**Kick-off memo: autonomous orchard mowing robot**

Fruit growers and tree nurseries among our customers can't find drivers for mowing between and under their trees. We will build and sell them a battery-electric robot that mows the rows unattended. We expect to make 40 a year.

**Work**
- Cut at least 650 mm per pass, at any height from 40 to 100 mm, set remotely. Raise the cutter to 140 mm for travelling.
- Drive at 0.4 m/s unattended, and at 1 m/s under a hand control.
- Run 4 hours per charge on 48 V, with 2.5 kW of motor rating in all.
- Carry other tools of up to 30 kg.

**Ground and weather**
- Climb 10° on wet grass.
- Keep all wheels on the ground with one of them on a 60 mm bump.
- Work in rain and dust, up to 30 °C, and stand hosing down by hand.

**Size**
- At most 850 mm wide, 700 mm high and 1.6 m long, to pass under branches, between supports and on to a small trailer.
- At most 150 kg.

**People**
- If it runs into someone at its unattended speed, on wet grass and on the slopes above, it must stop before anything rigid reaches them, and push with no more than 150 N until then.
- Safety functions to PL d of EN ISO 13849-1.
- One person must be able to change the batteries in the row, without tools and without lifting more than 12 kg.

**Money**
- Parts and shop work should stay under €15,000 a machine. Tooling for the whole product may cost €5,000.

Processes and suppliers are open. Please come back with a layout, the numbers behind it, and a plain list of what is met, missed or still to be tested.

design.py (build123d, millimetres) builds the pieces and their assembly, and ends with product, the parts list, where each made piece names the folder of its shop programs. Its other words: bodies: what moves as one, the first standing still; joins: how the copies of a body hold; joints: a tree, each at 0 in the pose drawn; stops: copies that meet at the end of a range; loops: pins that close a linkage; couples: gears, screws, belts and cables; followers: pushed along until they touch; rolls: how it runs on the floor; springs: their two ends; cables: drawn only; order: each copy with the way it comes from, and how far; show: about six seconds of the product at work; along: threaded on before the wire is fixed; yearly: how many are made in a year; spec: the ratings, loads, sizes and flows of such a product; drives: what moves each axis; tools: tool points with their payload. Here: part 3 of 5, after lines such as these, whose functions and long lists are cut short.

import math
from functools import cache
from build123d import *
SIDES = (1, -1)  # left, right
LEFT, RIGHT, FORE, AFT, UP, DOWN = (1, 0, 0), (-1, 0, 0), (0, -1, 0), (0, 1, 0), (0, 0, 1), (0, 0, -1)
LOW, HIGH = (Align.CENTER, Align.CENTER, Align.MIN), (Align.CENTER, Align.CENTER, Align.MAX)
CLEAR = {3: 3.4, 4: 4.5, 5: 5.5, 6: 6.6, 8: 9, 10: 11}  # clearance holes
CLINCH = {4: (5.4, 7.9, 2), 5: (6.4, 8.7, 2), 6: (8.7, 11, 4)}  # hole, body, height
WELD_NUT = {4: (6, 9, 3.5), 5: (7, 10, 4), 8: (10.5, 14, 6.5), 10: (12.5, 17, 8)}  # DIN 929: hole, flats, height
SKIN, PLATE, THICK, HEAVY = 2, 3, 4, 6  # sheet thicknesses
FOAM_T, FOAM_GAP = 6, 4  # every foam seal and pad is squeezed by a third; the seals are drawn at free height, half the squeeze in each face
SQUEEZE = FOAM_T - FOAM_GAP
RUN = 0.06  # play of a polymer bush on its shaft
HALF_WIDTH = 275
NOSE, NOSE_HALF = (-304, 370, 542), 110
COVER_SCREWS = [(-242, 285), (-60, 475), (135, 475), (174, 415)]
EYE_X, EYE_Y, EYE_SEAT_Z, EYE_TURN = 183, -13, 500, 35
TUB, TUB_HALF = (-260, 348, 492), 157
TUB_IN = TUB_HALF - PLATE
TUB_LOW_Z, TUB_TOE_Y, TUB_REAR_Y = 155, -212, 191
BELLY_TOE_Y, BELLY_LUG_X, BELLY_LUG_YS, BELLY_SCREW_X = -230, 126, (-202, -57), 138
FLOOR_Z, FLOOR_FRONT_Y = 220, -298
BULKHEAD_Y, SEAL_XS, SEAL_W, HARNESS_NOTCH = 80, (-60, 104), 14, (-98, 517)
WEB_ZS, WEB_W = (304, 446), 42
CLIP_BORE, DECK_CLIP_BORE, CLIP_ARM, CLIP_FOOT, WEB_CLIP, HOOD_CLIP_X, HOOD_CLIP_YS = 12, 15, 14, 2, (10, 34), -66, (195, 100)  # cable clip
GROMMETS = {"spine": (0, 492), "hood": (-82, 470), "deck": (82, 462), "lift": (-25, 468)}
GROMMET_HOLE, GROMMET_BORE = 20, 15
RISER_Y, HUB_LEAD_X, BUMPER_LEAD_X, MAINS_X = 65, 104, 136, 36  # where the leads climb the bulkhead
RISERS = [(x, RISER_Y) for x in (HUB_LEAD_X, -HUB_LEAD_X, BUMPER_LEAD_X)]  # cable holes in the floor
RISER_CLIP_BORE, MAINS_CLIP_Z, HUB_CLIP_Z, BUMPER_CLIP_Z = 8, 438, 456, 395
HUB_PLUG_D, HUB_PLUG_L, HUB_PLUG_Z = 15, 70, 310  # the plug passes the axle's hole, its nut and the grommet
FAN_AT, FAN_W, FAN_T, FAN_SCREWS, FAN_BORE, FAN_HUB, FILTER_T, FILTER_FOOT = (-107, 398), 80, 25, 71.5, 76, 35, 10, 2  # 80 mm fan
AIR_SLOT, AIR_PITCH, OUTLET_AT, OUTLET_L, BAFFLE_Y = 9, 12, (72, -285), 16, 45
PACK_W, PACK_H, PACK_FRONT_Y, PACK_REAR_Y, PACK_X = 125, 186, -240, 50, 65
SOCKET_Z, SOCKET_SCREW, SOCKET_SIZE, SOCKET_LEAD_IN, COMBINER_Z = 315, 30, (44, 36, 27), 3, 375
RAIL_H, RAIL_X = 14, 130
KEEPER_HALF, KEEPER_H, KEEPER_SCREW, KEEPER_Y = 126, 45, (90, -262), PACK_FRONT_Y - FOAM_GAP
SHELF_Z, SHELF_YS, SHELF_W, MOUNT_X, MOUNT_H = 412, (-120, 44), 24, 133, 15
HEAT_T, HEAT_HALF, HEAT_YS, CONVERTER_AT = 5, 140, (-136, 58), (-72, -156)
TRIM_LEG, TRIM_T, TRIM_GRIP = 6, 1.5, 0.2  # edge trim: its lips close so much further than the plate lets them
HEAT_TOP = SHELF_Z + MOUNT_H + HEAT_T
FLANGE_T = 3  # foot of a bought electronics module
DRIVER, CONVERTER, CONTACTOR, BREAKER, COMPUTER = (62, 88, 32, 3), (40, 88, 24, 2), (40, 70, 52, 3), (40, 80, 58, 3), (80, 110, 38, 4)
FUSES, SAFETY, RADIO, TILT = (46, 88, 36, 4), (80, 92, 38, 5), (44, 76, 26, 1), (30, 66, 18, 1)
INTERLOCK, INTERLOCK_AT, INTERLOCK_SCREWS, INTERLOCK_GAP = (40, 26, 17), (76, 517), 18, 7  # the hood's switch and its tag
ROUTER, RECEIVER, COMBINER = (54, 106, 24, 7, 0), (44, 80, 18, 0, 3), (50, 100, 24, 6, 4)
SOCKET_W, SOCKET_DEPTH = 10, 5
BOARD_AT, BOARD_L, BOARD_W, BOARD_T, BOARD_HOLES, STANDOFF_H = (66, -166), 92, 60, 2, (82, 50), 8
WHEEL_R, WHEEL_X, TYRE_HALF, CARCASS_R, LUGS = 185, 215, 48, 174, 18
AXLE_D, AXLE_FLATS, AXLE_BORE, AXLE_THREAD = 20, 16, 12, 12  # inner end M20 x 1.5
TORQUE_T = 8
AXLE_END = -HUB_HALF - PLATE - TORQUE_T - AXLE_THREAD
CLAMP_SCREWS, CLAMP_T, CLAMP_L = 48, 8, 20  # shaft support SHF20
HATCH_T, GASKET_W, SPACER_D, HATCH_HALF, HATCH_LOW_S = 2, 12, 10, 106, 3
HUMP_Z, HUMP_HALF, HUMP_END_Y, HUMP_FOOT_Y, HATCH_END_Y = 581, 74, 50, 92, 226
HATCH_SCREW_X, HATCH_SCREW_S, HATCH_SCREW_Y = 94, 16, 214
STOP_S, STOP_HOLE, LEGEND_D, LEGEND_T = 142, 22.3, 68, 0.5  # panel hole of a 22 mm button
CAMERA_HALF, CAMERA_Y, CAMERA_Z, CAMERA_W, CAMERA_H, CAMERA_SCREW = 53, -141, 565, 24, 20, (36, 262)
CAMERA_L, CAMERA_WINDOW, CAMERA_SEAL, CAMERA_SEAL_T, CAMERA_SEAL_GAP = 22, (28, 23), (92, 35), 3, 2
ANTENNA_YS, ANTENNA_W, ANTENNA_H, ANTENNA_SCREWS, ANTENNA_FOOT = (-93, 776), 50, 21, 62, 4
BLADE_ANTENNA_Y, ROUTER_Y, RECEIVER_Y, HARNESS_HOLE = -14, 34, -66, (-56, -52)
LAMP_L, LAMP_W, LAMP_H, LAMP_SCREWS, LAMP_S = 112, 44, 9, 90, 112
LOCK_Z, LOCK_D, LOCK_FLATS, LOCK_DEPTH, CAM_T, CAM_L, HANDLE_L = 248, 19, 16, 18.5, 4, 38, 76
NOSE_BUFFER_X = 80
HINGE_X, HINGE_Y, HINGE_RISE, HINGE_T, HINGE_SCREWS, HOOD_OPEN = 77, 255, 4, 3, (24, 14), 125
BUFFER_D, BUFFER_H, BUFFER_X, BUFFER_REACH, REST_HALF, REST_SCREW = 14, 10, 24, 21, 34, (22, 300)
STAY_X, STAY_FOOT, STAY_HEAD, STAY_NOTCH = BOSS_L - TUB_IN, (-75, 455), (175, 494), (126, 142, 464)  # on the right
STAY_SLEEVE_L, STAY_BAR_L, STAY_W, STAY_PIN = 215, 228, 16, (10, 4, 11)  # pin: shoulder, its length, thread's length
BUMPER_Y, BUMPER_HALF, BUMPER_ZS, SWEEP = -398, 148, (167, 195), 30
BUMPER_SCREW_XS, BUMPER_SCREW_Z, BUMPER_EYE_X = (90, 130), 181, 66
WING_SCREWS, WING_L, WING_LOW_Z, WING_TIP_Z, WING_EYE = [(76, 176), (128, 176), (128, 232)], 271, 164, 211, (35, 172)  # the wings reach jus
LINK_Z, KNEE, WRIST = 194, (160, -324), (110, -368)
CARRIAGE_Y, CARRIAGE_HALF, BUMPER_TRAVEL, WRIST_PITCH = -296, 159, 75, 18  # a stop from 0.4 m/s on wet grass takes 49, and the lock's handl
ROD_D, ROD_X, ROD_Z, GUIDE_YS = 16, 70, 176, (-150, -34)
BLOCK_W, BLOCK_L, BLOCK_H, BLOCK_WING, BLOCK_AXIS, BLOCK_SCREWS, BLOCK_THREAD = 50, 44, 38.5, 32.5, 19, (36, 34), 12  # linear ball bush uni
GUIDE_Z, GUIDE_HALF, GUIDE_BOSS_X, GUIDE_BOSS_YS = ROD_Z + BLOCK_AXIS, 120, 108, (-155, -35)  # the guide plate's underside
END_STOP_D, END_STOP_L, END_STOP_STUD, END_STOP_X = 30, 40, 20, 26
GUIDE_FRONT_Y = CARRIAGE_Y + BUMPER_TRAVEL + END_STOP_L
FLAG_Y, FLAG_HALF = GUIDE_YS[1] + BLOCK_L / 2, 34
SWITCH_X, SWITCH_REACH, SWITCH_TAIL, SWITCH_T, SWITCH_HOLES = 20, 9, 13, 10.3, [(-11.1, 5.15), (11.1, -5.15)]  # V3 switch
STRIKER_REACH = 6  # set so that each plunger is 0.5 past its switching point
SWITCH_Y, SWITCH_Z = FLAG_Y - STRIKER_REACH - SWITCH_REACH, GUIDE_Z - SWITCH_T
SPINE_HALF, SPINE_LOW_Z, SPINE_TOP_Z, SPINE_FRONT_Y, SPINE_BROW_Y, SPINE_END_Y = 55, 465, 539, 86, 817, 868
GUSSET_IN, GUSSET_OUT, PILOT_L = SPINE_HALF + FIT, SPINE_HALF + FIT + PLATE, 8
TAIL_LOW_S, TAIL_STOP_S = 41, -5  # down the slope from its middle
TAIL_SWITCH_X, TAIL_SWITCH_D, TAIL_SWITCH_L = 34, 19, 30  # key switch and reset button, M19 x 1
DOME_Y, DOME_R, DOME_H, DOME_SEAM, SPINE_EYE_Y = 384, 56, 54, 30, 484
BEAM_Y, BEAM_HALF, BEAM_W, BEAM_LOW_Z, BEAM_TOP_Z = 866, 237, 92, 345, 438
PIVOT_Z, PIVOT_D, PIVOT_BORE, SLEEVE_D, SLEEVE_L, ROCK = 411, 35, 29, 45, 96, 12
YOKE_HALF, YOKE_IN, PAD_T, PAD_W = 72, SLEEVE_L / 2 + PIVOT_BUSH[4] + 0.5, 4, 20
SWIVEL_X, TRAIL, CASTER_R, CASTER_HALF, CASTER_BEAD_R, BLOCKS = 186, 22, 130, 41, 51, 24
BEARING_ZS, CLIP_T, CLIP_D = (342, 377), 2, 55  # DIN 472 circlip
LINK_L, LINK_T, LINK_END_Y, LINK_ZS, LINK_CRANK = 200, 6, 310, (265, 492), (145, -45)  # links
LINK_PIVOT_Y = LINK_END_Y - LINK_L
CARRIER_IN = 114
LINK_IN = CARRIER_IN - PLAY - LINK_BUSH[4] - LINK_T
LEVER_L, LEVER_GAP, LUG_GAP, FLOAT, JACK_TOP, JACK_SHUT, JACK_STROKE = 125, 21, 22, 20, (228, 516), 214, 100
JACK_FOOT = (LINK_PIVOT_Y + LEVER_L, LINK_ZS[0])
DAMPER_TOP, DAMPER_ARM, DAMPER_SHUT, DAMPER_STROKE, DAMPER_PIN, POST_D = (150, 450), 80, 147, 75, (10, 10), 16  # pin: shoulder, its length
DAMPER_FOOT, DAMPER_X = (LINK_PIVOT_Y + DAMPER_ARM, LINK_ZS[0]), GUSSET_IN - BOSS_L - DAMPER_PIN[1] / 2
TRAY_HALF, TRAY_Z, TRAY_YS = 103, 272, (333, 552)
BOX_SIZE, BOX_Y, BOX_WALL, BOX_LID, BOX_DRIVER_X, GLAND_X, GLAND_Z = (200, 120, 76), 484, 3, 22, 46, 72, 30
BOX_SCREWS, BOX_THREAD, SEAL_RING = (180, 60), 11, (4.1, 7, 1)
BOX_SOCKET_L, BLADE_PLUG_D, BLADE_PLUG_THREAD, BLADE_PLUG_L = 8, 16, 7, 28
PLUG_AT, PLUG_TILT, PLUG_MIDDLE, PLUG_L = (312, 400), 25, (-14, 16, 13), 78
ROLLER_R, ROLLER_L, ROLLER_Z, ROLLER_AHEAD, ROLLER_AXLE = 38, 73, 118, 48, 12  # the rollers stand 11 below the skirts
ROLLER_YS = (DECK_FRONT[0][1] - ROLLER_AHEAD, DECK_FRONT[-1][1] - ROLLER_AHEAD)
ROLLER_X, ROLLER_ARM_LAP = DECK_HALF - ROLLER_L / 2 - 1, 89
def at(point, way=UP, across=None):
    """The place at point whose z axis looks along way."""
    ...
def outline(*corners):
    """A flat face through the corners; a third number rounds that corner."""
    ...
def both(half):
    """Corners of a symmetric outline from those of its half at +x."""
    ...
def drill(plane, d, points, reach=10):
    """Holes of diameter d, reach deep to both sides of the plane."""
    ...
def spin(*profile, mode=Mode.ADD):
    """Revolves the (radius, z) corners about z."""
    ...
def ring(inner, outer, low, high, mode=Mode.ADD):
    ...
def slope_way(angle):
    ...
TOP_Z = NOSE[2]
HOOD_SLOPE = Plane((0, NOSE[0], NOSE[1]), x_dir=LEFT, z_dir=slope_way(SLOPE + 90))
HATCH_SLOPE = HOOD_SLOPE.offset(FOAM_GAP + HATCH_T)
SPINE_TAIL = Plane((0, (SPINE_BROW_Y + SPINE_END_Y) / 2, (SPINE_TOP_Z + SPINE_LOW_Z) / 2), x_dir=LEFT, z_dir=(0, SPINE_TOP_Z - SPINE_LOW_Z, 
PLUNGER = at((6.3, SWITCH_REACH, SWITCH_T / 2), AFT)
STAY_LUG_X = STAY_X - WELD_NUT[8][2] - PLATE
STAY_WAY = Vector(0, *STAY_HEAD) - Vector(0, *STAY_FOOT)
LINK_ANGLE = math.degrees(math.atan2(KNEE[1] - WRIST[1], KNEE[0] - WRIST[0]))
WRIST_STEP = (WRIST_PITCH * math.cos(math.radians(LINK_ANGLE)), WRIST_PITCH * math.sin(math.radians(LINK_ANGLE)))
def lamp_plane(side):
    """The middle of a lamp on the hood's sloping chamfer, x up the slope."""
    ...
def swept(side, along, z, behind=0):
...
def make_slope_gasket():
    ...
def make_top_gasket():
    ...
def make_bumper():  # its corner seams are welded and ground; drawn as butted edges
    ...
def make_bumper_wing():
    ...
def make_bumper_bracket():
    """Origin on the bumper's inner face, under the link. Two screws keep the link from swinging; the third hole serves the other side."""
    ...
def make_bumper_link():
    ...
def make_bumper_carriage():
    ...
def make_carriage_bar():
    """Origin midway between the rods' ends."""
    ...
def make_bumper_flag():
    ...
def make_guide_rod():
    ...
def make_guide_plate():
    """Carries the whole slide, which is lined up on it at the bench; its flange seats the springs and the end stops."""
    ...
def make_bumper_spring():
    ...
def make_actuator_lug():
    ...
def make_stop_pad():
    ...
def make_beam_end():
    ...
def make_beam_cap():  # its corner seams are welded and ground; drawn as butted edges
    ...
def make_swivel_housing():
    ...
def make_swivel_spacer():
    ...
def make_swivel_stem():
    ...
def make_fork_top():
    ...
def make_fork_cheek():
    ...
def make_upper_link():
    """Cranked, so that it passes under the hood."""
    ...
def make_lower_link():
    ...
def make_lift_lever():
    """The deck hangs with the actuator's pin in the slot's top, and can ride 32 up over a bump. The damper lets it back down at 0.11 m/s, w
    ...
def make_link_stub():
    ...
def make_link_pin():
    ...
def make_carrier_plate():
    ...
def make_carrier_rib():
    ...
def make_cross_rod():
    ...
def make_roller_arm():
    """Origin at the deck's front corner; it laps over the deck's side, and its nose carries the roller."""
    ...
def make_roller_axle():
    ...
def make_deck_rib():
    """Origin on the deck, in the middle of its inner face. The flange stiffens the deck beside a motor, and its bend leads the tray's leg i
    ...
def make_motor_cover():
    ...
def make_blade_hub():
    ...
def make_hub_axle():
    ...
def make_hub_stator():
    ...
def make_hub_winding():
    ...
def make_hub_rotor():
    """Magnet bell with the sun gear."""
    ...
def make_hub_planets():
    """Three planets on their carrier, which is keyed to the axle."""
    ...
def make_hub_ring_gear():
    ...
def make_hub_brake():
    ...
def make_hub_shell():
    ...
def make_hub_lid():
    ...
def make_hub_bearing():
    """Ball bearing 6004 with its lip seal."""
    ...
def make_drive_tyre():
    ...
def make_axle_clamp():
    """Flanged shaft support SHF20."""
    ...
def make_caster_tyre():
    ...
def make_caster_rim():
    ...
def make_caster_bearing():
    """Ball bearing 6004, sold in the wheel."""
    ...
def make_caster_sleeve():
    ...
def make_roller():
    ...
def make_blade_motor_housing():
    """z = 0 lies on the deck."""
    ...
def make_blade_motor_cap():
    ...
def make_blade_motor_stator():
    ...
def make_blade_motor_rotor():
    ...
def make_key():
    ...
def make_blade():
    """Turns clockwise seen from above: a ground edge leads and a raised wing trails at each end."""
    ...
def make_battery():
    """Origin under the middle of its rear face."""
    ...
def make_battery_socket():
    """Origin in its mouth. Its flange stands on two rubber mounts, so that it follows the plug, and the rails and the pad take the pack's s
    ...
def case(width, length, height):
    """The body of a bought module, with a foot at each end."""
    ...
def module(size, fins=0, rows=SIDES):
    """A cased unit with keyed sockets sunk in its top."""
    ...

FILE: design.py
def flat_module(size):
    """A cased unit with keyed sockets sunk in its long walls, for a place without headroom."""
    with BuildPart() as unit:
        add(case(*size[:3]))
        with Locations(*[wall_seat(size, wall, k) for wall, sockets in zip((-1, 1), size[3:]) for k in range(sockets)]):
            Box(SOCKET_W, SOCKET_W, SOCKET_DEPTH, align=LOW, mode=Mode.SUBTRACT)
    return unit.part


def make_interlock():
    """The hood switch's sensor; it reads through its top."""
    with BuildPart() as sensor:
        Box(*INTERLOCK, align=LOW)
        fillet(sensor.edges().filter_by(Axis.Z), 3)
        drill(Plane.XY, CLEAR[4], [(s * INTERLOCK_SCREWS / 2, 0) for s in SIDES], INTERLOCK[2])
    return sensor.part


def make_interlock_tag():
    width, height, depth = INTERLOCK
    with BuildPart() as tag:
        Box(width, depth, height, align=LOW)
        fillet(tag.edges().filter_by(Axis.Z), 3)
        drill(Plane.XY, CLEAR[4], [(s * INTERLOCK_SCREWS / 2, 0) for s in SIDES], height)
    return tag.part


def make_tail_switch():
    """The body of the key switch or the reset button."""
    r = TAIL_SWITCH_D / 2
    with BuildPart() as body:
        spin((0, -TAIL_SWITCH_L), (r - 1, -TAIL_SWITCH_L), (r - 1, -16), (r, -16), (r, 0), (11, 0), (11, 2, 0.8), (7.1, 2), (7.1, -5), (0, -5))
    return body.part


def make_reset_cap():
    with BuildPart() as cap:
        spin((0, -2.5), (7, -2.5), (7, 2.3, 0.3), (0, 2.3))
    return cap.part


def make_key_barrel():
    with BuildPart() as barrel:
        spin((0, -4.9), (7, -4.9), (7, 2.3, 0.3), (0, 2.3))
        Box(1.5, 8, 6, mode=Mode.SUBTRACT)  # keyway
    return barrel.part


def make_fan_frame():
    """Its outlet lies on z = 0; the corners are solid."""
    with BuildPart() as frame:
        with BuildSketch():
            RectangleRounded(FAN_W, FAN_W, 4)
            Circle(FAN_BORE / 2, mode=Mode.SUBTRACT)
        extrude(amount=FAN_T)
        with PolarLocations(0, 2):
            Box(FAN_BORE + 1, 3, 3, align=LOW)  # struts
        spin((0, 0), (FAN_HUB / 2, 0), (FAN_HUB / 2, 3), (12, 3), (12, FAN_T - 6), (0, FAN_T - 6))
        drill(Plane.XY, CLEAR[4], grid(FAN_SCREWS, FAN_SCREWS), FAN_T)
    return frame.part


def make_fan_rotor():
    with BuildPart() as rotor:
        with Locations((0, 0, FAN_T / 2 + 1)), PolarLocations((FAN_HUB + FAN_BORE) / 4 - 2.5, 7), Locations(Rot(45, 0, 0)):
            Box((FAN_BORE - FAN_HUB) / 2, 20, 1.2)
        spin((12.05, 3.2), (FAN_HUB / 2, 3.2), (FAN_HUB / 2, FAN_T - 2, 2), (0, FAN_T - 2), (0, FAN_T - 5.8), (12.05, FAN_T - 5.8))
    return rotor.part


def make_fan_filter():
    with BuildPart() as guard:
        with BuildSketch():
            RectangleRounded(FAN_W + 4, FAN_W + 4, 4)
        extrude(amount=FILTER_T)
        Cylinder(FAN_BORE / 2, FILTER_T - 2, align=LOW, mode=Mode.SUBTRACT)
        with GridLocations(0, 7, 1, 9):
            Box(FAN_SCREWS - 12, 5, FILTER_T, align=LOW, mode=Mode.SUBTRACT)
        with Locations((0, 0, FILTER_T)), GridLocations(FAN_SCREWS, FAN_SCREWS, 2, 2):
            CounterBoreHole(CLEAR[4] / 2, 4, FILTER_T - FILTER_FOOT)
    return guard.part


def make_breaker():
    with BuildPart() as breaker:
        add(module(BREAKER))
        with Locations((0, 0, BREAKER[2])):
            Box(30, 8, 9, align=LOW)  # handle
    return breaker.part


def make_junction_box():
    length, width, height = BOX_SIZE
    with BuildPart() as box:
        with BuildSketch():
            RectangleRounded(length, width, 6)
        extrude(amount=height - BOX_LID)
        with BuildSketch(Plane.XY.offset(BOX_WALL)):
            RectangleRounded(length - 2 * BOX_WALL, width - 2 * BOX_WALL, 3)
            with GridLocations(length - 14, width - 14, 2, 2):
                Circle(6, mode=Mode.SUBTRACT)
        extrude(amount=height, mode=Mode.SUBTRACT)
        with GridLocations(*BOX_SCREWS, 2, 2):  # blind bosses take the tray's screws
            Cylinder(8, BOX_THREAD + BOX_WALL, align=LOW)
            Cylinder(2.5, BOX_THREAD, align=LOW, mode=Mode.SUBTRACT)
        with Locations((0, 0, height - BOX_LID)), GridLocations(length - 14, width - 14, 2, 2):
            Cylinder(2, 14, align=HIGH, mode=Mode.SUBTRACT)
        with Locations(at((GLAND_X, -width / 2, GLAND_Z), FORE)):  # gland M16 x 1.5
            Cylinder(10.5, 5, align=LOW)
            Cylinder(9, 20, align=LOW)
            Hole(5.1, 20)
        with Locations(at((-GLAND_X, -width / 2, GLAND_Z), FORE)):  # membrane vent M12 x 1.5
            Cylinder(8.5, 7, align=LOW)
        with Locations(*[at((s * GLAND_X, width / 2, GLAND_Z), AFT) for s in SIDES]):  # a socket for each blade motor
            Cylinder(11, BOX_SOCKET_L, align=LOW)
            Cylinder(BLADE_PLUG_D / 2, BOX_SOCKET_L, align=LOW, mode=Mode.SUBTRACT)
        drill(Plane.XY, CLEAR[4], [(x, y - BOX_Y) for x, y in unit_screws(BOX_UNITS)])
    return box.part


def make_junction_lid():
    length, width, _ = BOX_SIZE
    with BuildPart() as lid:
        with BuildSketch():
            RectangleRounded(length, width, 6)
        extrude(amount=BOX_LID)
        fillet(lid.edges().group_by(Axis.Z)[-1], 2)
        with BuildSketch():
            RectangleRounded(length - 2 * BOX_WALL, width - 2 * BOX_WALL, 3)
            with GridLocations(length - 14, width - 14, 2, 2):
                Circle(6, mode=Mode.SUBTRACT)
        extrude(amount=BOX_LID - BOX_WALL, mode=Mode.SUBTRACT)
        with Locations((0, 0, BOX_LID)), GridLocations(length - 14, width - 14, 2, 2):
            CounterBoreHole(CLEAR[4] / 2, 4, 6)
    return lid.part


def make_deck_plug():
    """A mated pair along x, on an ear that lies on z = 0."""
    with BuildPart() as plug:
        with Locations(at(PLUG_MIDDLE, LEFT)):
            Cylinder(10, PLUG_L)
            Cylinder(12, 18)
        with Locations((0, 4, 0)):
            Box(18, 26, 5, align=LOW)
        drill(Plane.XY, CLEAR[5], [(0, 0)], 6)
    return plug.part


def make_blade_plug():
    """Ends a blade motor's lead; z = 0 is the socket's mouth."""
    r = BLADE_PLUG_D / 2
    with BuildPart() as plug:
        shank(BLADE_PLUG_D, BLADE_PLUG_THREAD)
        spin((0, 0), (10, 0), (10, 10, 1), (r, 10), (r, 20), (5.5, BLADE_PLUG_L), (0, BLADE_PLUG_L))
    return plug.part


def make_hub_plug():
    """A mated pair along z: the harness's socket above, the motor's plug below."""
    r, half = HUB_PLUG_D / 2, HUB_PLUG_L / 2
    with BuildPart() as plug:
        spin((0, -half), (5, -half), (r, 8 - half), (r, half - 8), (5, half), (0, half))
        ring(r - 1.5, r, -0.5, 0.5, Mode.SUBTRACT)
    return plug.part

def make_stop_body():
    with BuildPart() as body:
        spin((0, -13), (11, -13), (11, 0), (14, 0), (14, 9, 1.2), (9.1, 9), (9.1, 3), (0, 3))
    return body.part


def make_stop_head():
    with BuildPart() as head:
        spin((0, 7), (9, 7), (9, 14), (15.5, 14, 1.5), (15.5, 29, 5), (0, 29))
    return head.part


def make_stop_nut():
    with BuildPart() as nut:
        ring(11, 14.5, -6, 0)
        with Locations((0, 0, -3)), PolarLocations(14.5, 12):
            Cylinder(1.4, 6, mode=Mode.SUBTRACT)
    return nut.part


def make_stop_contacts():
    with BuildPart() as contacts:
        with Locations((0, 0, -13)):
            Box(29.5, 29.5, 6, align=HIGH)
        with Locations((0, 0, -19)), GridLocations(10, 0, 2, 1):
            Box(9.7, 38, 28, align=HIGH)
    return contacts.part


def make_switch():
    """V3 switch."""
    with BuildPart() as switch:
        Box(27.8, 15.9, SWITCH_T, align=LOW)
        drill(Plane.XY, 3.1, SWITCH_HOLES, SWITCH_T)
        with Locations(PLUNGER):
            Cylinder(1.65, 6, align=HIGH, mode=Mode.SUBTRACT)
        with Locations((0, -SWITCH_TAIL, 0)):
            Box(14, 6, SWITCH_T, align=(Align.CENTER, Align.MIN, Align.MIN))  # the lead is moulded in here
    return switch.part


def make_switch_plunger():
    with BuildPart() as plunger:
        Cylinder(1.6, 5.5, align=HIGH)
    return plunger.part


def make_lamp():
    with BuildPart() as lamp:
        with BuildSketch():
            SlotOverall(LAMP_L, LAMP_W)
        extrude(amount=LAMP_H)
        fillet(lamp.edges().group_by(Axis.Z)[-1], 4)
        with Locations((0, 0, LAMP_H)):
            with GridLocations(LAMP_SCREWS, 0, 2, 1):
                CounterBoreHole(CLEAR[4] / 2, 4.3, 3)
            with GridLocations(9, 9, 5, 2):
                Cylinder(3, 1.2, mode=Mode.SUBTRACT)  # a lens for each diode
        with BuildSketch(Plane.XY.offset(LAMP_H)):
            SlotOverall(LAMP_SCREWS - 16, 2.6)
        extrude(amount=0.8)  # rib
    return lamp.part


def make_camera():
    with BuildPart() as camera:
        with BuildSketch():
            RectangleRounded(CAMERA_W, CAMERA_H, 4)
        extrude(amount=-CAMERA_L)
        with BuildSketch():  # rim round the window
            RectangleRounded(CAMERA_W, CAMERA_H, 4)
            RectangleRounded(CAMERA_W - 3, CAMERA_H - 3, 2.5, mode=Mode.SUBTRACT)
        extrude(amount=1.5)
        Cylinder(7, 1.5, align=LOW)
        Cylinder(5, 4, align=LOW, mode=Mode.SUBTRACT)
    return camera.part


def make_gnss_antenna():
    with BuildPart() as antenna:
        with BuildSketch():
            RectangleRounded(ANTENNA_W, ANTENNA_W, 7)
        extrude(amount=ANTENNA_H - 9)
        with BuildSketch(Plane.XY.offset(ANTENNA_H - 9)):
            RectangleRounded(ANTENNA_W - 4, ANTENNA_W - 4, 7)
        extrude(amount=9)
        chamfer(antenna.edges().group_by(Axis.Z)[-1], 3)
        with BuildSketch():
            RectangleRounded(ANTENNA_W + 4, ANTENNA_W + 4, 9)
        extrude(amount=2)  # base flange with its gasket
        with BuildSketch():
            SlotCenterToCenter(ANTENNA_SCREWS, 11)
        extrude(amount=ANTENNA_FOOT)
        drill(Plane.XY, CLEAR[4], [(s * ANTENNA_SCREWS / 2, 0) for s in SIDES])
    return antenna.part


def make_blade_antenna():
    with BuildPart() as antenna:
        with BuildSketch():
            RectangleRounded(24, 76, 6)
        extrude(amount=4)
        with BuildSketch():
            RectangleRounded(21, 73, 4.5)
        extrude(amount=11)
        fillet(antenna.edges().group_by(Axis.Z)[-1], 3)
    return antenna.part


def make_dome():
    with BuildPart() as dome:
        with Locations((0, 0, DOME_H - DOME_R)):
            Sphere(DOME_R)
        split(bisect_by=Plane.XY)
        ring(math.sqrt(DOME_R ** 2 - (DOME_SEAM + DOME_R - DOME_H) ** 2) - 1.5, DOME_R, DOME_SEAM, DOME_SEAM + 0.8, Mode.SUBTRACT)  # seam of the radome
        Cylinder(8, 17, align=HIGH)  # stud M16
    return dome.part


def make_grommet(panel=PLATE):
    """z = 0 is the panel's near face."""
    half = [(GROMMET_BORE / 2, panel / 2 + 2, 0.4), (GROMMET_HOLE / 2 + 1.5, panel / 2 + 2, 0.8), (GROMMET_HOLE / 2 + 1.5, panel / 2, 0.8), (GROMMET_HOLE / 2, panel / 2)]
    with BuildPart() as grommet:
        spin(*[(r, z - panel / 2, *e) for r, z, *e in half], *[(r, -z - panel / 2, *e) for r, z, *e in reversed(half)])
    return grommet.part


def make_edge_trim():
    """Origin on the heat plate's upper rear edge."""
    with BuildPart() as trim:
        with BuildSketch(Plane.YZ):
            add(outline((-TRIM_LEG, TRIM_T), (TRIM_T, TRIM_T, 2), (TRIM_T, -HEAT_T - TRIM_T, 2), (-TRIM_LEG, -HEAT_T - TRIM_T), (-TRIM_LEG, TRIM_GRIP - HEAT_T), (0, -HEAT_T), (0, 0), (-TRIM_LEG, -TRIM_GRIP)))
        extrude(amount=HEAT_HALF - 6, both=True)
    return trim.part


def make_rubber_mount():
    with BuildPart() as mount:
        spin((0, -10), (2, -10), (2, 0), (7.5, 0), (7.5, MOUNT_H), (2, MOUNT_H), (2, MOUNT_H - 6), (0, MOUNT_H - 6))
    return mount.part


def make_standoff():
    with BuildPart() as standoff:
        with BuildSketch():
            RegularPolygon(2.75, 6, major_radius=False)
        extrude(amount=STANDOFF_H)
        Cylinder(1.5, 5, align=HIGH)
        with Locations((0, 0, STANDOFF_H)):
            Cylinder(1.5, 6, align=HIGH, mode=Mode.SUBTRACT)
    return standoff.part


# ---------------------------------------------------------------- bought: fittings and standard parts

def hinge_leaf(side, knuckles):
    """The pin runs along x, HINGE_RISE above the seat."""
    with BuildPart() as leaf:
        with BuildSketch():
            with Locations((0, side * 13.2)):
                RectangleRounded(40, 17.6, 3)
        extrude(amount=HINGE_T)
        for x, wide in knuckles:
            with Locations(at((x, 0, HINGE_RISE), LEFT)):
                Cylinder(HINGE_RISE - 0.1, wide)
            with Locations((x, side * 5, 1)):
                Box(wide, 8, HINGE_T - 1, align=LOW)
        drill(Plane.XY, CLEAR[5], [(s * HINGE_SCREWS[0] / 2, side * HINGE_SCREWS[1]) for s in SIDES])
        with Locations(at((0, 0, HINGE_RISE), LEFT)):
            Cylinder(2 + 0.04 * (side < 0), 40, mode=Mode.ADD if side > 0 else Mode.SUBTRACT)
    return leaf.part


def make_hinge_fixed_leaf():
    return hinge_leaf(1, [(-14, 12), (14, 12)])


def make_hinge_moving_leaf():
    return hinge_leaf(-1, [(0, 15.7)])


def make_lock_body():
    with BuildPart() as body:
        spin((5.05, 0.2 - LOCK_DEPTH), (LOCK_D / 2, 0.2 - LOCK_DEPTH), (LOCK_D / 2, 0), (13, 0), (13, 5, 2), (5.05, 5))
        with Locations(*[(s * (LOCK_FLATS / 2 + 2), 0) for s in SIDES]):
            Box(4, LOCK_D, LOCK_DEPTH, align=HIGH, mode=Mode.SUBTRACT)
    return body.part


def make_lock_handle():
    with BuildPart() as handle:
        spin((0, -LOCK_DEPTH), (5, -LOCK_DEPTH), (5, 5.1), (9, 5.1), (9, 27), (0, 27))
        with BuildSketch(Plane.XY.offset(26)):
            add(outline(*both([(10, -10, 20), (HANDLE_L / 2, -7, 3), (HANDLE_L / 2, 7, 3), (10, 10, 20)])))
        extrude(amount=13)
        with Locations((0, 0, 39)):
            Cylinder(6.5, 1, align=LOW)
            Box(1.5, 8, 6, mode=Mode.SUBTRACT)  # keyway
        with Locations((0, 0, -LOCK_DEPTH)):
            Box(7, 7, CAM_T - 0.1, align=HIGH)  # square for the cam
        with Locations((0, 0, -LOCK_DEPTH - CAM_T)):
            Cylinder(2, 10, align=LOW, mode=Mode.SUBTRACT)
    return handle.part


def make_lock_cam():
    with BuildPart() as cam:
        with BuildSketch():
            add(outline(*both([(9, -CAM_L, 6), (9, 9, 8)])))
            Rectangle(7.1, 7.1, mode=Mode.SUBTRACT)
        extrude(amount=-CAM_T)
    return cam.part


def make_stay_sleeve():
    """Its pin stands along z at the origin, on the boss at z = 0; it reaches along x."""
    with BuildPart() as sleeve:
        with BuildSketch(Plane.XY.offset(0.2)):
            Circle(STAY_W / 2 + 3)
            Rectangle(16, STAY_W + 6, align=(Align.MIN, Align.CENTER))
        extrude(amount=STAY_PIN[1] - 0.4)
        with BuildSketch(Plane.YZ.offset(13)), Locations((0, STAY_PIN[1] / 2)):
            RectangleRounded(STAY_W + 6, STAY_PIN[1] + 3, 1.5)
        extrude(amount=STAY_SLEEVE_L - 13)
        with BuildSketch(Plane.YZ.offset(16)), Locations((0, STAY_PIN[1] / 2)):
            Rectangle(STAY_W + 0.3, STAY_PIN[1] - 0.1)
        extrude(amount=STAY_SLEEVE_L, mode=Mode.SUBTRACT)
        drill(Plane.XY, STAY_PIN[0] + 0.2, [(0, 0)])
    return sleeve.part


def make_stay_bar():
    with BuildPart() as bar:
        with BuildSketch(Plane.XY.offset(0.2)):
            Circle(STAY_W / 2 + 2)
            Rectangle(STAY_BAR_L, STAY_W, align=(Align.MAX, Align.CENTER))
        extrude(amount=STAY_PIN[1] - 0.4)
        drill(Plane.XY, STAY_PIN[0] + 0.2, [(0, 0)])
    return bar.part


def make_stay_pin():
    """A hexagon head, since only an open spanner fits beside the computer."""
    d, long, thread_l = STAY_PIN
    with BuildPart() as pin:
        shank(8, thread_l)
        Cylinder(d / 2, long, align=LOW)
        extrude(Pos(0, 0, long) * hexagon(13), 4, dir=UP)
    return pin.part


def make_cable_clip(bore=CLIP_BORE):
    """Its screw stands at the origin; the cable runs along y, CLIP_ARM toward -x."""
    with BuildPart() as clip:
        with BuildSketch(Plane.XZ):
            add(outline((6, 0), (6, CLIP_FOOT), (-CLIP_ARM, CLIP_FOOT), (-CLIP_ARM, 0)))
            with Locations((-CLIP_ARM, bore / 2 + CLIP_FOOT)):
                Circle(bore / 2 + CLIP_FOOT - 0.2)
                Circle(bore / 2, mode=Mode.SUBTRACT)
        extrude(amount=6, both=True)
        drill(Plane.XY, CLEAR[4], [(0, 0)], 3)
    return clip.part


def make_ball_bush():
    """Its seat lies on z = 0 and the rod runs along y; the bush has a wiper at each end."""
    with BuildPart() as block:
        with BuildSketch(Plane.XZ):
            add(outline(*both([(BLOCK_W / 2, 0), (BLOCK_W / 2, BLOCK_WING), (12.5, BLOCK_WING), (10, BLOCK_H)])))
        extrude(amount=BLOCK_L / 2, both=True)
        with Locations(*[at((0, s * BLOCK_L / 2, BLOCK_AXIS), (0, s, 0)) for s in SIDES]):
            CounterBoreHole(ROD_D / 2 + 0.02, 14, 3.5)
        drill(Plane.XY, 4.3, grid(*BLOCK_SCREWS), BLOCK_H)
        drill(Plane.XY, 5, grid(*BLOCK_SCREWS), BLOCK_THREAD)
    return block.part


def make_end_stop():
    with BuildPart() as stop:
        shank(8, END_STOP_STUD)
        spin((0, 0), (END_STOP_D / 2, 0), (END_STOP_D / 2, END_STOP_L, 3), (0, END_STOP_L))
    return stop.part


def make_eye_bolt():
    """DIN 580 M8."""
    with BuildPart() as eye:
        spin((0, -13), (3.3, -13), (4, -12.3), (4, 0), (10, 0), (10, 2.7), (2.3, 6), (0, 6))
        with Locations(at((0, 0, 18), AFT, DOWN)):
            Torus(14, 4)
    return eye.part


def make_buffer(high=BUFFER_H):
    with BuildPart() as buffer:
        Cone(BUFFER_D / 2 - 1.1, BUFFER_D / 2, high, align=HIGH)
    return buffer.part


@cache
def make_bush(size):
    bore, outside, length, flange, t = size
    with BuildPart() as bush:
        spin(((bore + RUN) / 2, t - length), (outside / 2 - 0.3, t - length), (outside / 2, t - length + 0.8), (outside / 2, 0), (flange / 2, 0), (flange / 2, t), ((bore + RUN) / 2, t))
    return bush.part


@cache
def make_ring(bore, outside, width):
    """A washer, or one ring of a ball bearing."""
    with BuildPart() as part:
        ring(bore / 2, outside / 2, 0, width)
    return part.part


def make_circlip():
    with BuildPart() as clip:
        ring(CLIP_D / 2 - 4.7, CLIP_D / 2, 0, CLIP_T)
        with Locations((0, CLIP_D / 2, 0)):
            Box(7.6, 20, 3 * CLIP_T, mode=Mode.SUBTRACT)
    return clip.part


def shank(d, length):
    spin((0, -length), (0.4 * d, -length), (d / 2, 0.1 * d - length), (d / 2, 0), (0, 0))


def hexagon(flats):
    return outline(*[(flats / math.sqrt(3) * math.cos(k * math.pi / 3), flats / math.sqrt(3) * math.sin(k * math.pi / 3)) for k in range(6)])


@cache
def make_cap_screw(d, length):
    """ISO 4762."""
    head, key = {3: (5.5, 2.5), 4: (7, 3), 6: (10, 5)}[d]
    with BuildPart() as screw:
        shank(d, length)
        Cylinder(head / 2, d, align=LOW)
        extrude(Pos(0, 0, d) * hexagon(key), 0.55 * d, dir=DOWN, mode=Mode.SUBTRACT)
    return screw.part


@cache
def make_button_screw(d, length):
    """ISO 7380."""
    head, high, key = {4: (7.6, 2.2, 2.5), 5: (9.5, 2.75, 3), 6: (10.5, 3.3, 4), 8: (14, 4.4, 5), 10: (17.5, 5.5, 6)}[d]
    with BuildPart() as screw:
        shank(d, length)
        with BuildSketch(Plane.XZ):
            with BuildLine():
                Polyline((0.23 * head, high), (0, high), (0, 0), (head / 2, 0), (head / 2, 0.15 * high))
                ThreePointArc((head / 2, 0.15 * high), (0.39 * head, 0.66 * high), (0.23 * head, high))
            make_face()
        revolve(axis=Axis.Z)
        extrude(Pos(0, 0, high) * hexagon(key), 0.6 * high, dir=DOWN, mode=Mode.SUBTRACT)
    return screw.part


@cache
def make_hex_bolt(d, length):
    """ISO 4017."""
    flats, high = {4: (7, 2.8), 6: (10, 4), 8: (13, 5.3), 10: (16, 6.4)}[d]
    with BuildPart() as bolt:
        shank(d, length)
        extrude(hexagon(flats), high, dir=UP)
    return bolt.part


def make_nut(d, flats, high, collar=0):
    with BuildPart() as nut:
        extrude(hexagon(flats), high, dir=UP)
        if collar:
            Cylinder(0.45 * flats, high + collar, align=LOW)
        Hole(d / 2)
    return nut.part


@cache
def make_lock_nut(d):
    """ISO 7040."""
    return make_nut(d, *{4: (7, 3.2, 1.8), 5: (8, 4.7, 1.5), 6: (10, 5.2, 1.8), 8: (13, 6.8, 2.4), 10: (16, 8.4, 3)}[d])


@cache
def make_clinch_nut(d):
    hole, body, high = CLINCH[d]
    with BuildPart() as nut:
        spin((d / 2, -0.9), (hole / 2, -0.9), (hole / 2, 0), (body / 2, 0), (body / 2, high), (d / 2, high))
    return nut.part


@cache
def make_weld_nut(d):
    hole, flats, high = WELD_NUT[d]
    with BuildPart() as nut:
        extrude(hexagon(flats), high, dir=UP)
        Cylinder(hole / 2 - 0.1, 0.9, align=HIGH)
        Hole(d / 2)
    return nut.part


@cache
def make_shoulder_screw(d, length):
    """ISO 7379."""
    thread_d, thread_l, head, high, key = {6: (5, 9.5, 10, 4.5, 3), 10: (8, 13, 16, 7, 5)}[d]
    with BuildPart() as screw:
        shank(thread_d, thread_l)
        spin((0, 0), (d / 2, 0), (d / 2, length), (head / 2, length), (head / 2, length + high), (0, length + high))
        extrude(Pos(0, 0, length + high) * hexagon(key), 0.55 * high, dir=DOWN, mode=Mode.SUBTRACT)
    return screw.part


def make_tapping_screw():
    with BuildPart() as screw:
        spin((0, -13), (0.3, -13), (1.45, -10.7), (1.45, 0), (2.75, 0), (2.75, 1.4), (1.8, 2.4), (0, 2.4))
    return screw.part


def make_thumb_screw():
    """DIN 464, M5 x 10."""
    with BuildPart() as screw:
        shank(5, 10)
        spin((0, 0), (5, 0), (5, 7.5), (10, 7.5), (10, 11.5, 0.5), (0, 11.5))
    return screw.part


# ---------------------------------------------------------------- assembly

def across(x, y, z, side, inward=False):
    """A place at side * x that looks outward, or toward the middle."""
    return at((side * x, y, z), (-side if inward else side, 0, 0), (0, side, 0))


def under(place, x, y, depth):
    """A place on the far face of a sheet, looking away from it."""
    return place * at((x, y, -depth), DOWN)


HUBS = [across(WHEEL_X, 0, WHEEL_R, s) for s in SIDES]
CLAMPS = [across(HALF_WIDTH, 0, WHEEL_R, s) for s in SIDES]
CASTERS = [at((s * SWIVEL_X, BEAM_Y + TRAIL, CASTER_R), LEFT, AFT) for s in SIDES]
SWIVELS = [Pos(s * SWIVEL_X, BEAM_Y) for s in SIDES]
ROLLERS = [at((s * ROLLER_X, y, ROLLER_Z), LEFT) for s, y in zip(SIDES, ROLLER_YS)]
STOPS = [(HATCH_SLOPE.location * Pos(0, STOP_S, LEGEND_T), HATCH_T + LEGEND_T), (SPINE_TAIL.location * Pos(0, TAIL_STOP_S) * Rot(0, 0, 90), PLATE)]
KEY_PLACE, RESET_PLACE = [SPINE_TAIL.location * Pos(s * TAIL_SWITCH_X, TAIL_STOP_S) for s in SIDES]
ANTENNAS = [Pos(0, y, z) for y, z in zip(ANTENNA_YS, (HUMP_Z, SPINE_TOP_Z))]
HATCH_SEATS = [place for s in SIDES for place in (HOOD_SLOPE.location * Pos(s * HATCH_SCREW_X, HATCH_SCREW_S), Pos(s * HATCH_SCREW_X, HATCH_SCREW_Y, TOP_Z))]
HOOD_SMALL_SEATS = [*[under(lamp_plane(s).location, k * LAMP_SCREWS / 2, 0, SKIN) for s in SIDES for k in SIDES], *[at((*p, TOP_Z - SKIN), DOWN) for p in unit_screws(HUMP_UNITS)],
                    *[Pos(HOOD_CLIP_X, y, TOP_Z) for y in HOOD_CLIP_YS], *[Pos(x, TAG_Y, TOP_Z) for x in INTERLOCK_XS]]
SWITCHES = [Pos(s * SWITCH_X, SWITCH_Y, SWITCH_Z) for s in SIDES]
STAY_ENDS = [at((STAY_X, *end), LEFT, STAY_WAY.normalized()) for end in (STAY_FOOT, STAY_HEAD)]
WEB_X, CLIP_Y, CLIP_Z = (TUB_IN + GUSSET_OUT) / 2, BULKHEAD_Y + PLATE + WEB_CLIP[1], WEB_ZS[1] + THICK / 2
CLIPS = [*[at((x - s * WEB_CLIP[0], CLIP_Y, CLIP_Z), UP, (s, 0, 0)) for x, s in ((WEB_X, 1), (0, 1), (-WEB_X, -1))], *[at((HOOD_CLIP_X, y, TOP_Z - SKIN), DOWN, LEFT) for y in HOOD_CLIP_YS]]
LOCK = at((0, NOSE[0], LOCK_Z), FORE, LEFT)
PIVOT = at((0, BEAM_Y - YOKE_IN - HEAVY, PIVOT_Z), FORE, LEFT)
PLUG = at((CARRIER_IN + PLATE, *PLUG_AT), LEFT, slope_way(-PLUG_TILT))
JACK_EYES = [(-LUG_GAP / 2 - THICK, *p) for p in (JACK_TOP, JACK_FOOT)]
DAMPER_SEATS = [at((DAMPER_X + s * DAMPER_PIN[1] / 2, *end), (-s, 0, 0)) for s, end in zip(SIDES, (DAMPER_TOP, DAMPER_FOOT))]
DAMPER_OUT = math.dist(DAMPER_TOP, DAMPER_FOOT) - DAMPER_SHUT
HUB_PLUGS = [Pos(s * HUB_LEAD_X, BULKHEAD_Y - CLIP_FOOT - HUB_PLUG_D / 2, HUB_PLUG_Z) for s in SIDES]
LINK_X, LINK_OUT = LINK_IN + LINK_T / 2, LINK_IN + LINK_T
LINK_SCREWS = [(KNEE, THICK), (WRIST, PLATE), ((WRIST[0] + WRIST_STEP[0], WRIST[1] + WRIST_STEP[1]), PLATE)]  # with what lies under the link
BOX_TOP_Z = TRAY_Z + BOX_SIZE[2]
BEARING_SHOULDER = 33.6

if __name__ == "__main__":
    side_plate, torque_plate, battery_rail, belly_lug, gusset, shelf_bar = make_side_plate(), make_torque_plate(), make_battery_rail(), make_belly_lug(), make_gusset(), make_shelf_bar()
    eye_boss, wing, bracket, bumper_link, guide_rod, spring = make_eye_boss(), make_bumper_wing(), make_bumper_bracket(), make_bumper_link(), make_guide_rod(), make_bumper_spring()
    actuator_lug, stop_pad, beam_cap, housing, spacer, stem = make_actuator_lug(), make_stop_pad(), make_beam_cap(), make_swivel_housing(), make_swivel_spacer(), make_swivel_stem()
    fork_top, fork_cheek, upper_link, lower_link, lever, stub = make_fork_top(), make_fork_cheek(), make_upper_link(), make_lower_link(), make_lift_lever(), make_link_stub()
    link_pin, carrier_plate, carrier_rib, cross_rod, roller_axle = make_link_pin(), make_carrier_plate(), make_carrier_rib(), make_cross_rod(), make_roller_axle()
    deck_rib, roller_arm, motor_cover, blade_hub, blade, key, roller = make_deck_rib(), make_roller_arm(), make_motor_cover(), make_blade_hub(), make_blade(), make_key(), make_roller()
    hub_axle, hub_stator, hub_winding, hub_rotor, hub_planets = make_hub_axle(), make_hub_stator(), make_hub_winding(), make_hub_rotor(), make_hub_planets()
    hub_ring_gear, hub_brake, hub_shell, hub_lid, hub_bearing = make_hub_ring_gear(), make_hub_brake(), make_hub_shell(), make_hub_lid(), make_hub_bearing()
    drive_tyre, axle_clamp, caster_tyre, caster_rim, caster_bearing, caster_sleeve = make_drive_tyre(), make_axle_clamp(), make_caster_tyre(), make_caster_rim(), make_caster_bearing(), make_caster_sleeve()
    motor_housing, motor_cap, motor_stator, motor_rotor = make_blade_motor_housing(), make_blade_motor_cap(), make_blade_motor_stator(), make_blade_motor_rotor()
    battery, battery_socket, switch, lamp, antenna, grommet = make_battery(), make_battery_socket(), make_switch(), make_lamp(), make_gnss_antenna(), make_grommet()
    stop_body, stop_head, stop_nut, stop_contacts, mount, standoff = make_stop_body(), make_stop_head(), make_stop_nut(), make_stop_contacts(), make_rubber_mount(), make_standoff()
    fixed_leaf, moving_leaf, eye_bolt, buffer, circlip = make_hinge_fixed_leaf(), make_hinge_moving_leaf(), make_eye_bolt(), make_buffer(), make_circlip()
    tapping_screw, thumb_screw, baffle, hatch_rail, hub_plug, blade_plug = make_tapping_screw(), make_thumb_screw(), make_air_baffle(), make_hatch_rail(), make_hub_plug(), make_blade_plug()
    riser_clip, plug_clip = make_cable_clip(RISER_CLIP_BORE), make_cable_clip(HUB_PLUG_D)
    cover_rib, cable_clip, stay_pin, ball_bush, end_stop = make_cover_rib(), make_cable_clip(), make_stay_pin(), make_ball_bush(), make_end_stop()
    beam_end, middle_web, outer_web, plunger, nose_buffer = make_beam_end(), make_middle_web(), make_outer_web(), make_switch_plunger(), make_buffer(FLOOR_FRONT_Y - NOSE[0] - SKIN)
    shelf, hump, box_floor = Pos(0, 0, HEAT_TOP), Pos(0, 0, TOP_Z), Pos(0, 0, TRAY_Z + BOX_WALL)

    assembly = Compound(children=[
        Pos(0, 0, FLOOR_Z) * make_battery_floor(),  # Battery floor-1
        *[Pos(x, 0, FLOOR_Z) * battery_rail for x in (RAIL_X, 0, -RAIL_X)],  # Battery rail
        *[at((s * KEEPER_SCREW[0], KEEPER_SCREW[1], FLOOR_Z - PLATE), DOWN) * make_weld_nut(5) for s in SIDES],  # Keeper weld nut
        *[Pos(0, y, 0) * Rot(0, 0, 90 - 90 * s) * belly_lug for y in BELLY_LUG_YS for s in SIDES],  # Belly lug
        Pos(0, BULKHEAD_Y, 0) * make_bulkhead(),  # Bulkhead-1
        *[at((x, BULKHEAD_Y + PLATE, z), AFT, UP) * make_weld_nut(4) for x, z in SOCKET_SCREWS + COMBINER_SCREWS],  # Socket weld nut
        *[Pos(s * (GUSSET_IN + PLATE / 2), 0, 0) * gusset for s in SIDES],  # Gusset
        *[Pos(0, BULKHEAD_Y + PLATE, z) * middle_web for z in WEB_ZS],  # Middle web
        *[Pos(s * WEB_X, BULKHEAD_Y + PLATE, z) * outer_web for s in SIDES for z in WEB_ZS],  # Outer web
        *[across(GUSSET_OUT, LINK_PIVOT_Y, LINK_ZS[1], s) * stub for s in SIDES],  # Link stub
        *[Pos(s * (TUB_HALF - PLATE / 2), 0, 0) * side_plate for s in SIDES],  # Side plate
        Pos() * make_rain_lip(),  # Left rain lip-1
        Pos() * make_right_rain_lip(),  # Right rain lip-1
        Pos() * make_lip_seal(1),  # Left lip seal-1
        Pos() * make_lip_seal(-1),  # Right lip seal-1
        *[Pos(s * (TUB_IN - TORQUE_T / 2), 0, WHEEL_R) * torque_plate for s in SIDES],  # Torque plate
        *[Pos(0, y, SHELF_Z) * shelf_bar for y in SHELF_YS],  # Shelf bar
        *[Pos(0, BAFFLE_Y, 0) * Rot(0, 0, 90 - 90 * s) * baffle for s in SIDES],  # Air baffle
        at((0, SHELF_YS[1] - 4, SHELF_Z - THICK), DOWN, LEFT) * make_pack_pad(),  # Pack pad-1
        Pos(0, 0, TUB_LOW_Z) * make_belly_pan(),  # Belly pan-1
        *[at((x, y, TUB_LOW_Z - SKIN), DOWN) * make_cap_screw(3, 8) for x, y in BELLY_SCREWS],  # Belly screw
        Pos(sum(SEAL_XS) / 2, BULKHEAD_Y - SEAL_W / 2 - 6, TOP_Z - SKIN - FOAM_GAP - SQUEEZE / 2) * make_hood_seal(),  # Hood seal-1
        *[at((x, BULKHEAD_Y, z), FORE) * grommet for x, z in GROMMETS.values()],  # Grommet
        *[Pos(x, y, FLOOR_Z) * grommet for x, y in RISERS],  # Floor grommet
        CLIPS[0] * make_cable_clip(DECK_CLIP_BORE),  # Deck clip-1
        *[place * cable_clip for place in CLIPS[1:]],  # Cable clip
        *[place * Pos(0, 0, CLIP_FOOT) * make_hex_bolt(4, 6) for place in CLIPS],  # Clip bolt
        *[place * riser_clip for place in RISER_CLIPS],  # Riser clip
        *[place * plug_clip for place in PLUG_CLIPS],  # Plug clip
        *[place * Pos(0, 0, CLIP_FOOT) * make_hex_bolt(4, 6) for place in RISER_CLIPS + PLUG_CLIPS],  # Riser clip bolt
        *[place * hub_plug for place in HUB_PLUGS],  # Hub plug
        FAN_PLACE * make_fan_frame(),  # Fan frame-1
        FAN_PLACE * make_fan_rotor(),  # Fan rotor-1
        FAN_PLACE * Pos(0, 0, FAN_T) * make_fan_filter(),  # Fan filter-1
        *[seat * Pos(0, 0, FAN_T + FILTER_FOOT) * make_cap_screw(4, 30) for seat in FAN_SEATS],  # Fan screw
        RADIO_PLACE * module(RADIO),  # Radio receiver-1
        *[place * module(TILT) for place in TILT_PLACES],  # Tilt sensor
        *[seat * Pos(0, 0, FLANGE_T) * make_cap_screw(4, 6) for seat in BACK_UNIT_SCREWS],  # Back unit screw

        *[TILT_PLACES[1] * Pos(*p, FLANGE_T) * make_cap_screw(4, 8) for p in feet(TILT)],  # Link sensor screw
        at((INTERLOCK_AT[0], BULKHEAD_Y, INTERLOCK_AT[1]), FORE, LEFT) * make_interlock(),  # Hood switch-1
        *[at((x, BULKHEAD_Y - INTERLOCK[2], INTERLOCK_AT[1]), FORE) * make_cap_screw(4, 20) for x in INTERLOCK_XS],  # Hood switch screw

        *[at((s * PACK_X, PACK_REAR_Y, SOCKET_Z), FORE, LEFT) * battery_socket for s in SIDES],  # Battery socket
        *[at((x, BULKHEAD_Y - MOUNT_H - FLANGE_T, z), FORE) * make_cap_screw(4, 8) for x, z in SOCKET_SCREWS],  # Socket screw
        COMBINER_PLACE * flat_module(COMBINER),  # Pack combiner-1
        *[at((x, BULKHEAD_Y - FLANGE_T, z), FORE) * make_cap_screw(4, 10) for x, z in COMBINER_SCREWS],  # Combiner screw
        *[Pos(s * PACK_X, PACK_REAR_Y, FLOOR_Z) * battery for s in SIDES],  # Battery pack
        Pos(0, 0, FLOOR_Z) * make_battery_keeper(),  # Battery keeper-1
        at((0, KEEPER_Y, FLOOR_Z + KEEPER_H - 12), AFT, LEFT) * make_keeper_pad(),  # Keeper pad-1
        *[Pos(s * KEEPER_SCREW[0], KEEPER_SCREW[1], FLOOR_Z + SKIN) * thumb_screw for s in SIDES],  # Thumb screw
        *[place * mount for place in (*[Pos(x, y, SHELF_Z) for x, y in MOUNTS], *[at((x, BULKHEAD_Y, z), FORE) for x, z in SOCKET_SCREWS])],  # Rubber mount
        shelf * make_heat_plate(),  # Heat plate-1
        shelf * Pos(0, HEAT_YS[1]) * make_edge_trim(),  # Edge trim-1
        *[shelf * Pos(x, y) * make_cap_screw(4, 10) for x, y in MOUNTS],  # Mount screw
        *[shelf * place * module(DRIVER, 7) for _, place in SHELF_UNITS[:2]],  # Wheel controller
        shelf * SHELF_UNITS[2][1] * module(CONVERTER, 4),  # Converter-1
        *[shelf * SHELF_UNITS[k][1] * module(CONTACTOR) for k in (3, 7)],  # Contactor
        shelf * SHELF_UNITS[4][1] * make_breaker(),  # Breaker-1
        shelf * SHELF_UNITS[5][1] * module(COMPUTER, 9),  # Computer-1
        shelf * SHELF_UNITS[6][1] * module(FUSES),  # Fuse block-1
        shelf * SHELF_UNITS[8][1] * module(SAFETY, rows=(1, 0, -1)),  # Safety controller-1
        *[shelf * Pos(x, y, FLANGE_T) * make_cap_screw(4, 8) for x, y in unit_screws(SHELF_UNITS)],  # Shelf unit screw
        *[shelf * Pos(x, y) * standoff for x, y in BOARD_SCREWS],  # Standoff
        shelf * Pos(*BOARD_AT, STANDOFF_H) * make_stop_board(),  # Stop board-1
        *[shelf * Pos(x, y, STANDOFF_H + BOARD_T) * make_cap_screw(3, 6) for x, y in BOARD_SCREWS],  # Board screw

        Pos() * make_guide_plate(),  # Guide plate-1
        *[at((x, y, GUIDE_Z), DOWN) * make_button_screw(8, 16) for x, y in GUIDE_BOSSES],  # Guide plate screw
        *[at((x, y, GUIDE_Z), DOWN, LEFT) * ball_bush for x, y in GUIDE_BLOCKS],  # Ball bush
        *[Pos(x, y, GUIDE_Z + THICK) * make_button_screw(5, 12) for x, y in GUIDE_SCREWS],  # Ball bush screw
        *[at((s * END_STOP_X, GUIDE_FRONT_Y, ROD_Z), FORE) * end_stop for s in SIDES],  # End stop
        *[place * switch for place in SWITCHES],  # Bumper switch
        *[place * PLUNGER * plunger for place in SWITCHES],  # Switch plunger
        *[place * at((*hole, 0), DOWN) * make_cap_screw(3, 14) for place in SWITCHES for hole in SWITCH_HOLES],  # Switch screw
        Pos(0, 0, LINK_Z) * make_bumper_carriage(),  # Bumper carriage-1
        Pos(0, CARRIAGE_Y, ROD_Z) * make_carriage_bar(),  # Carriage bar-1
        *[at((s * ROD_X, (CARRIAGE_Y + FLAG_Y) / 2, ROD_Z), AFT) * guide_rod for s in SIDES],  # Guide rod
        *[at((s * ROD_X, CARRIAGE_Y - HEAVY, ROD_Z), FORE) * make_button_screw(8, 20) for s in SIDES],  # Carriage screw
        *[at((s * ROD_X, CARRIAGE_Y, ROD_Z), AFT) * spring for s in SIDES],  # Bumper spring
        Pos(0, FLAG_Y, ROD_Z) * make_bumper_flag(),  # Bumper flag-1
        *[at((s * ROD_X, FLAG_Y + THICK, ROD_Z), AFT) * make_button_screw(8, 16) for s in SIDES],  # Flag screw
        *[at((x, FLAG_Y - STRIKER_REACH + 2.8, STRIKER_Z), FORE, LEFT) * make_hex_bolt(4, 12) for x in STRIKER_XS],  # Striker
        *[at((x, FLAG_Y + THICK, STRIKER_Z), AFT, LEFT) * make_nut(4, 7, 3.2) for x in STRIKER_XS],  # Striker nut
        Pos() * make_bumper(),  # Bumper-1
        *[Pos(s * WRIST[0], BUMPER_Y + PLATE, LINK_Z) * bracket for s in SIDES],  # Bumper bracket
        *[at((s * x, BUMPER_Y, BUMPER_SCREW_Z), FORE) * make_button_screw(8, 16) for s in SIDES for x in BUMPER_SCREW_XS],  # Bracket screw
        *[at((s * x, BUMPER_Y + 2 * PLATE, BUMPER_SCREW_Z), AFT, LEFT) * make_lock_nut(8) for s in SIDES for x in BUMPER_SCREW_XS],  # Bracket nut
        *[Pos(swept(s, 0, 0, 1.5 * PLATE)) * Rot(0, 0, 90 + s * (SWEEP - 90)) * wing for s in SIDES],  # Bumper wing
        *[at(swept(s, *p), swept_way(s)) * make_button_screw(8, 16) for s in SIDES for p in WING_SCREWS],  # Wing screw
        *[at(swept(s, *p, 2 * PLATE), -swept_way(s)) * make_lock_nut(8) for s in SIDES for p in WING_SCREWS],  # Wing lock nut
        *[Pos(s * (KNEE[0] + WRIST[0]) / 2, (KNEE[1] + WRIST[1]) / 2, LINK_Z) * Rot(0, 0, 90 + s * (LINK_ANGLE - 90)) * bumper_link for s in SIDES],  # Bumper link
        *[Pos(s * x, y, LINK_Z + THICK) * make_cap_screw(6, 16) for (x, y), _ in LINK_SCREWS for s in SIDES],  # Bumper link screw
        *[at((s * x, y, LINK_Z - t), DOWN) * make_lock_nut(6) for (x, y), t in LINK_SCREWS for s in SIDES],  # Bumper link nut

        *[hub * hub_axle for hub in HUBS],  # Hub axle
        *[hub * hub_stator for hub in HUBS],  # Hub stator
        *[hub * hub_winding for hub in HUBS],  # Hub winding
        *[hub * hub_brake for hub in HUBS],  # Hub brake
        *[hub * hub_planets for hub in HUBS],  # Hub planets
        *[hub * hub_rotor for hub in HUBS],  # Hub rotor
        *[hub * hub_ring_gear for hub in HUBS],  # Hub ring gear
        *[hub * hub_shell for hub in HUBS],  # Hub shell
        *[hub * hub_lid for hub in HUBS],  # Hub lid
        *[hub * at((0, 0, k * 34), (0, 0, k)) * hub_bearing for hub in HUBS for k in SIDES],  # Hub bearing
        *[at((s * WHEEL_X, 0, WHEEL_R), LEFT, AFT) * drive_tyre for s in SIDES],  # Drive tyre
        *[under(hub, 0, 0, -AXLE_END - AXLE_THREAD) * make_nut(AXLE_D, 30, 10) for hub in HUBS],  # Axle nut
        Pos() * make_wheel_cover(),  # Left wheel cover-1
        Pos() * make_right_wheel_cover(),  # Right wheel cover-1
        *[Pos(0, EYE_Y, 0) * Rot(0, 0, 90 - 90 * s) * cover_rib for s in SIDES],  # Cover rib
        *[place * eye_boss for place in (*[Pos(s * EYE_X, EYE_Y, EYE_SEAT_Z) for s in SIDES], STAY_ENDS[0], *[Pos(x, y, FLOOR_Z - PLATE) for x, y in GUIDE_BOSSES], DAMPER_SEATS[0])],  # Eye boss
        *[Pos(s * EYE_X, EYE_Y, EYE_SEAT_Z) * Rot(0, 0, s * EYE_TURN) * eye_bolt for s in SIDES],  # Lifting eye
        *[across(TUB_HALF + SKIN, y, z, s) * make_clinch_nut(6) for s in SIDES for y, z in COVER_SCREWS],  # Cover clinch nut
        *[across(TUB_IN, y, z, s, True) * make_ring(6.4, 12, 1.6) for s in SIDES for y, z in COVER_SCREWS],  # Cover washer
        *[across(TUB_IN - 1.6, y, z, s, True) * make_hex_bolt(6, 12) for s in SIDES for y, z in COVER_SCREWS],  # Cover bolt
        *[clamp * axle_clamp for clamp in CLAMPS],  # Axle clamp
        *[clamp * at((10, 16, 14), LEFT) * make_cap_screw(4, 20) for clamp in CLAMPS],  # Clamp screw
        *[under(clamp, k * CLAMP_SCREWS / 2, 0, SKIN) * make_button_screw(6, 20) for clamp in CLAMPS for k in SIDES],  # Clamp foot screw
        *[clamp * Pos(k * CLAMP_SCREWS / 2, 0, CLAMP_T) * make_lock_nut(6) for clamp in CLAMPS for k in SIDES],  # Clamp foot nut

        Pos() * make_hood(),  # Hood-1
        *[under(seat, 0, 0, SKIN) * make_clinch_nut(5) for seat in HATCH_SEATS + [Pos(x, HINGE_Y - HINGE_SCREWS[1], TOP_Z) for x in HINGE_XS]],  # Hood clinch nut
        *[place * make_clinch_nut(4) for place in HOOD_SMALL_SEATS],  # Hood small clinch nut
        Pos(STAY_LUG_X, *STAY_HEAD) * make_stay_lug(),  # Stay lug-1
        at((STAY_X - WELD_NUT[8][2], *STAY_HEAD), LEFT, AFT) * make_weld_nut(8),  # Stay weld nut-1
        STAY_ENDS[0] * make_stay_sleeve(),  # Stay sleeve-1
        STAY_ENDS[1] * make_stay_bar(),  # Stay bar-1
        *[end * stay_pin for end in STAY_ENDS],  # Stay pin
        *[Pos(s * HINGE_X, HINGE_Y, TOP_Z) * fixed_leaf for s in SIDES],  # Hinge fixed leaf
        *[Pos(s * HINGE_X, HINGE_Y, TOP_Z) * moving_leaf for s in SIDES],  # Hinge moving leaf
        *[Pos(x, HINGE_Y + k * HINGE_SCREWS[1], TOP_Z + HINGE_T) * make_button_screw(5, 10) for k in SIDES for x in HINGE_XS],  # Hinge screw
        *[at((s * NOSE_BUFFER_X, NOSE[0] + SKIN, FLOOR_Z - PLATE / 2), FORE) * nose_buffer for s in SIDES],  # Nose buffer
        LOCK * make_lock_body(),  # Lock body-1
        LOCK * make_lock_handle(),  # Lock handle-1
        under(LOCK, 0, 0, SKIN) * make_nut(LOCK_D, 24, 4),  # Lock nut-1
        LOCK * Pos(0, 0, -LOCK_DEPTH) * make_lock_cam(),  # Lock cam-1
        under(LOCK, 0, 0, LOCK_DEPTH + CAM_T) * make_ring(4.3, 12, 1),  # Cam washer-1
        under(LOCK, 0, 0, LOCK_DEPTH + CAM_T + 1) * make_button_screw(4, 10),  # Cam screw-1
        *[lamp_plane(s).location * lamp for s in SIDES],  # Lamp
        *[lamp_plane(s).location * Pos(k * LAMP_SCREWS / 2, 0, LAMP_H - 3) * make_button_screw(4, 10) for s in SIDES for k in SIDES],  # Lamp screw
        hump * HUMP_UNITS[0][1] * flat_module(ROUTER),  # Router-1
        hump * HUMP_UNITS[1][1] * flat_module(RECEIVER),  # Receiver-1
        *[hump * Pos(x, y, FLANGE_T) * make_cap_screw(4, 8) for x, y in unit_screws(HUMP_UNITS)],  # Hump unit screw
        hump * Pos(*HARNESS_HOLE) * make_grommet(SKIN),  # Hood grommet-1
        at((INTERLOCK_AT[0], TAG_Y, TOP_Z - SKIN), DOWN, LEFT) * make_interlock_tag(),  # Hood tag-1
        *[at((x, TAG_Y, TOP_Z - SKIN - INTERLOCK[1]), DOWN) * make_cap_screw(4, 30) for x in INTERLOCK_XS],  # Hood tag screw
        HOOD_SLOPE.offset(-SQUEEZE / 2).location * make_slope_gasket(),  # Slope gasket-1
        hump * Pos(0, 0, -SQUEEZE / 2) * make_top_gasket(),  # Top gasket-1
        *[seat * make_ring(5.3, SPACER_D, FOAM_GAP) for seat in HATCH_SEATS + [hump * Pos(*p) for p in HATCH_RAIL_SCREWS]],  # Hatch spacer
        Pos() * make_hatch(),  # Hatch-1
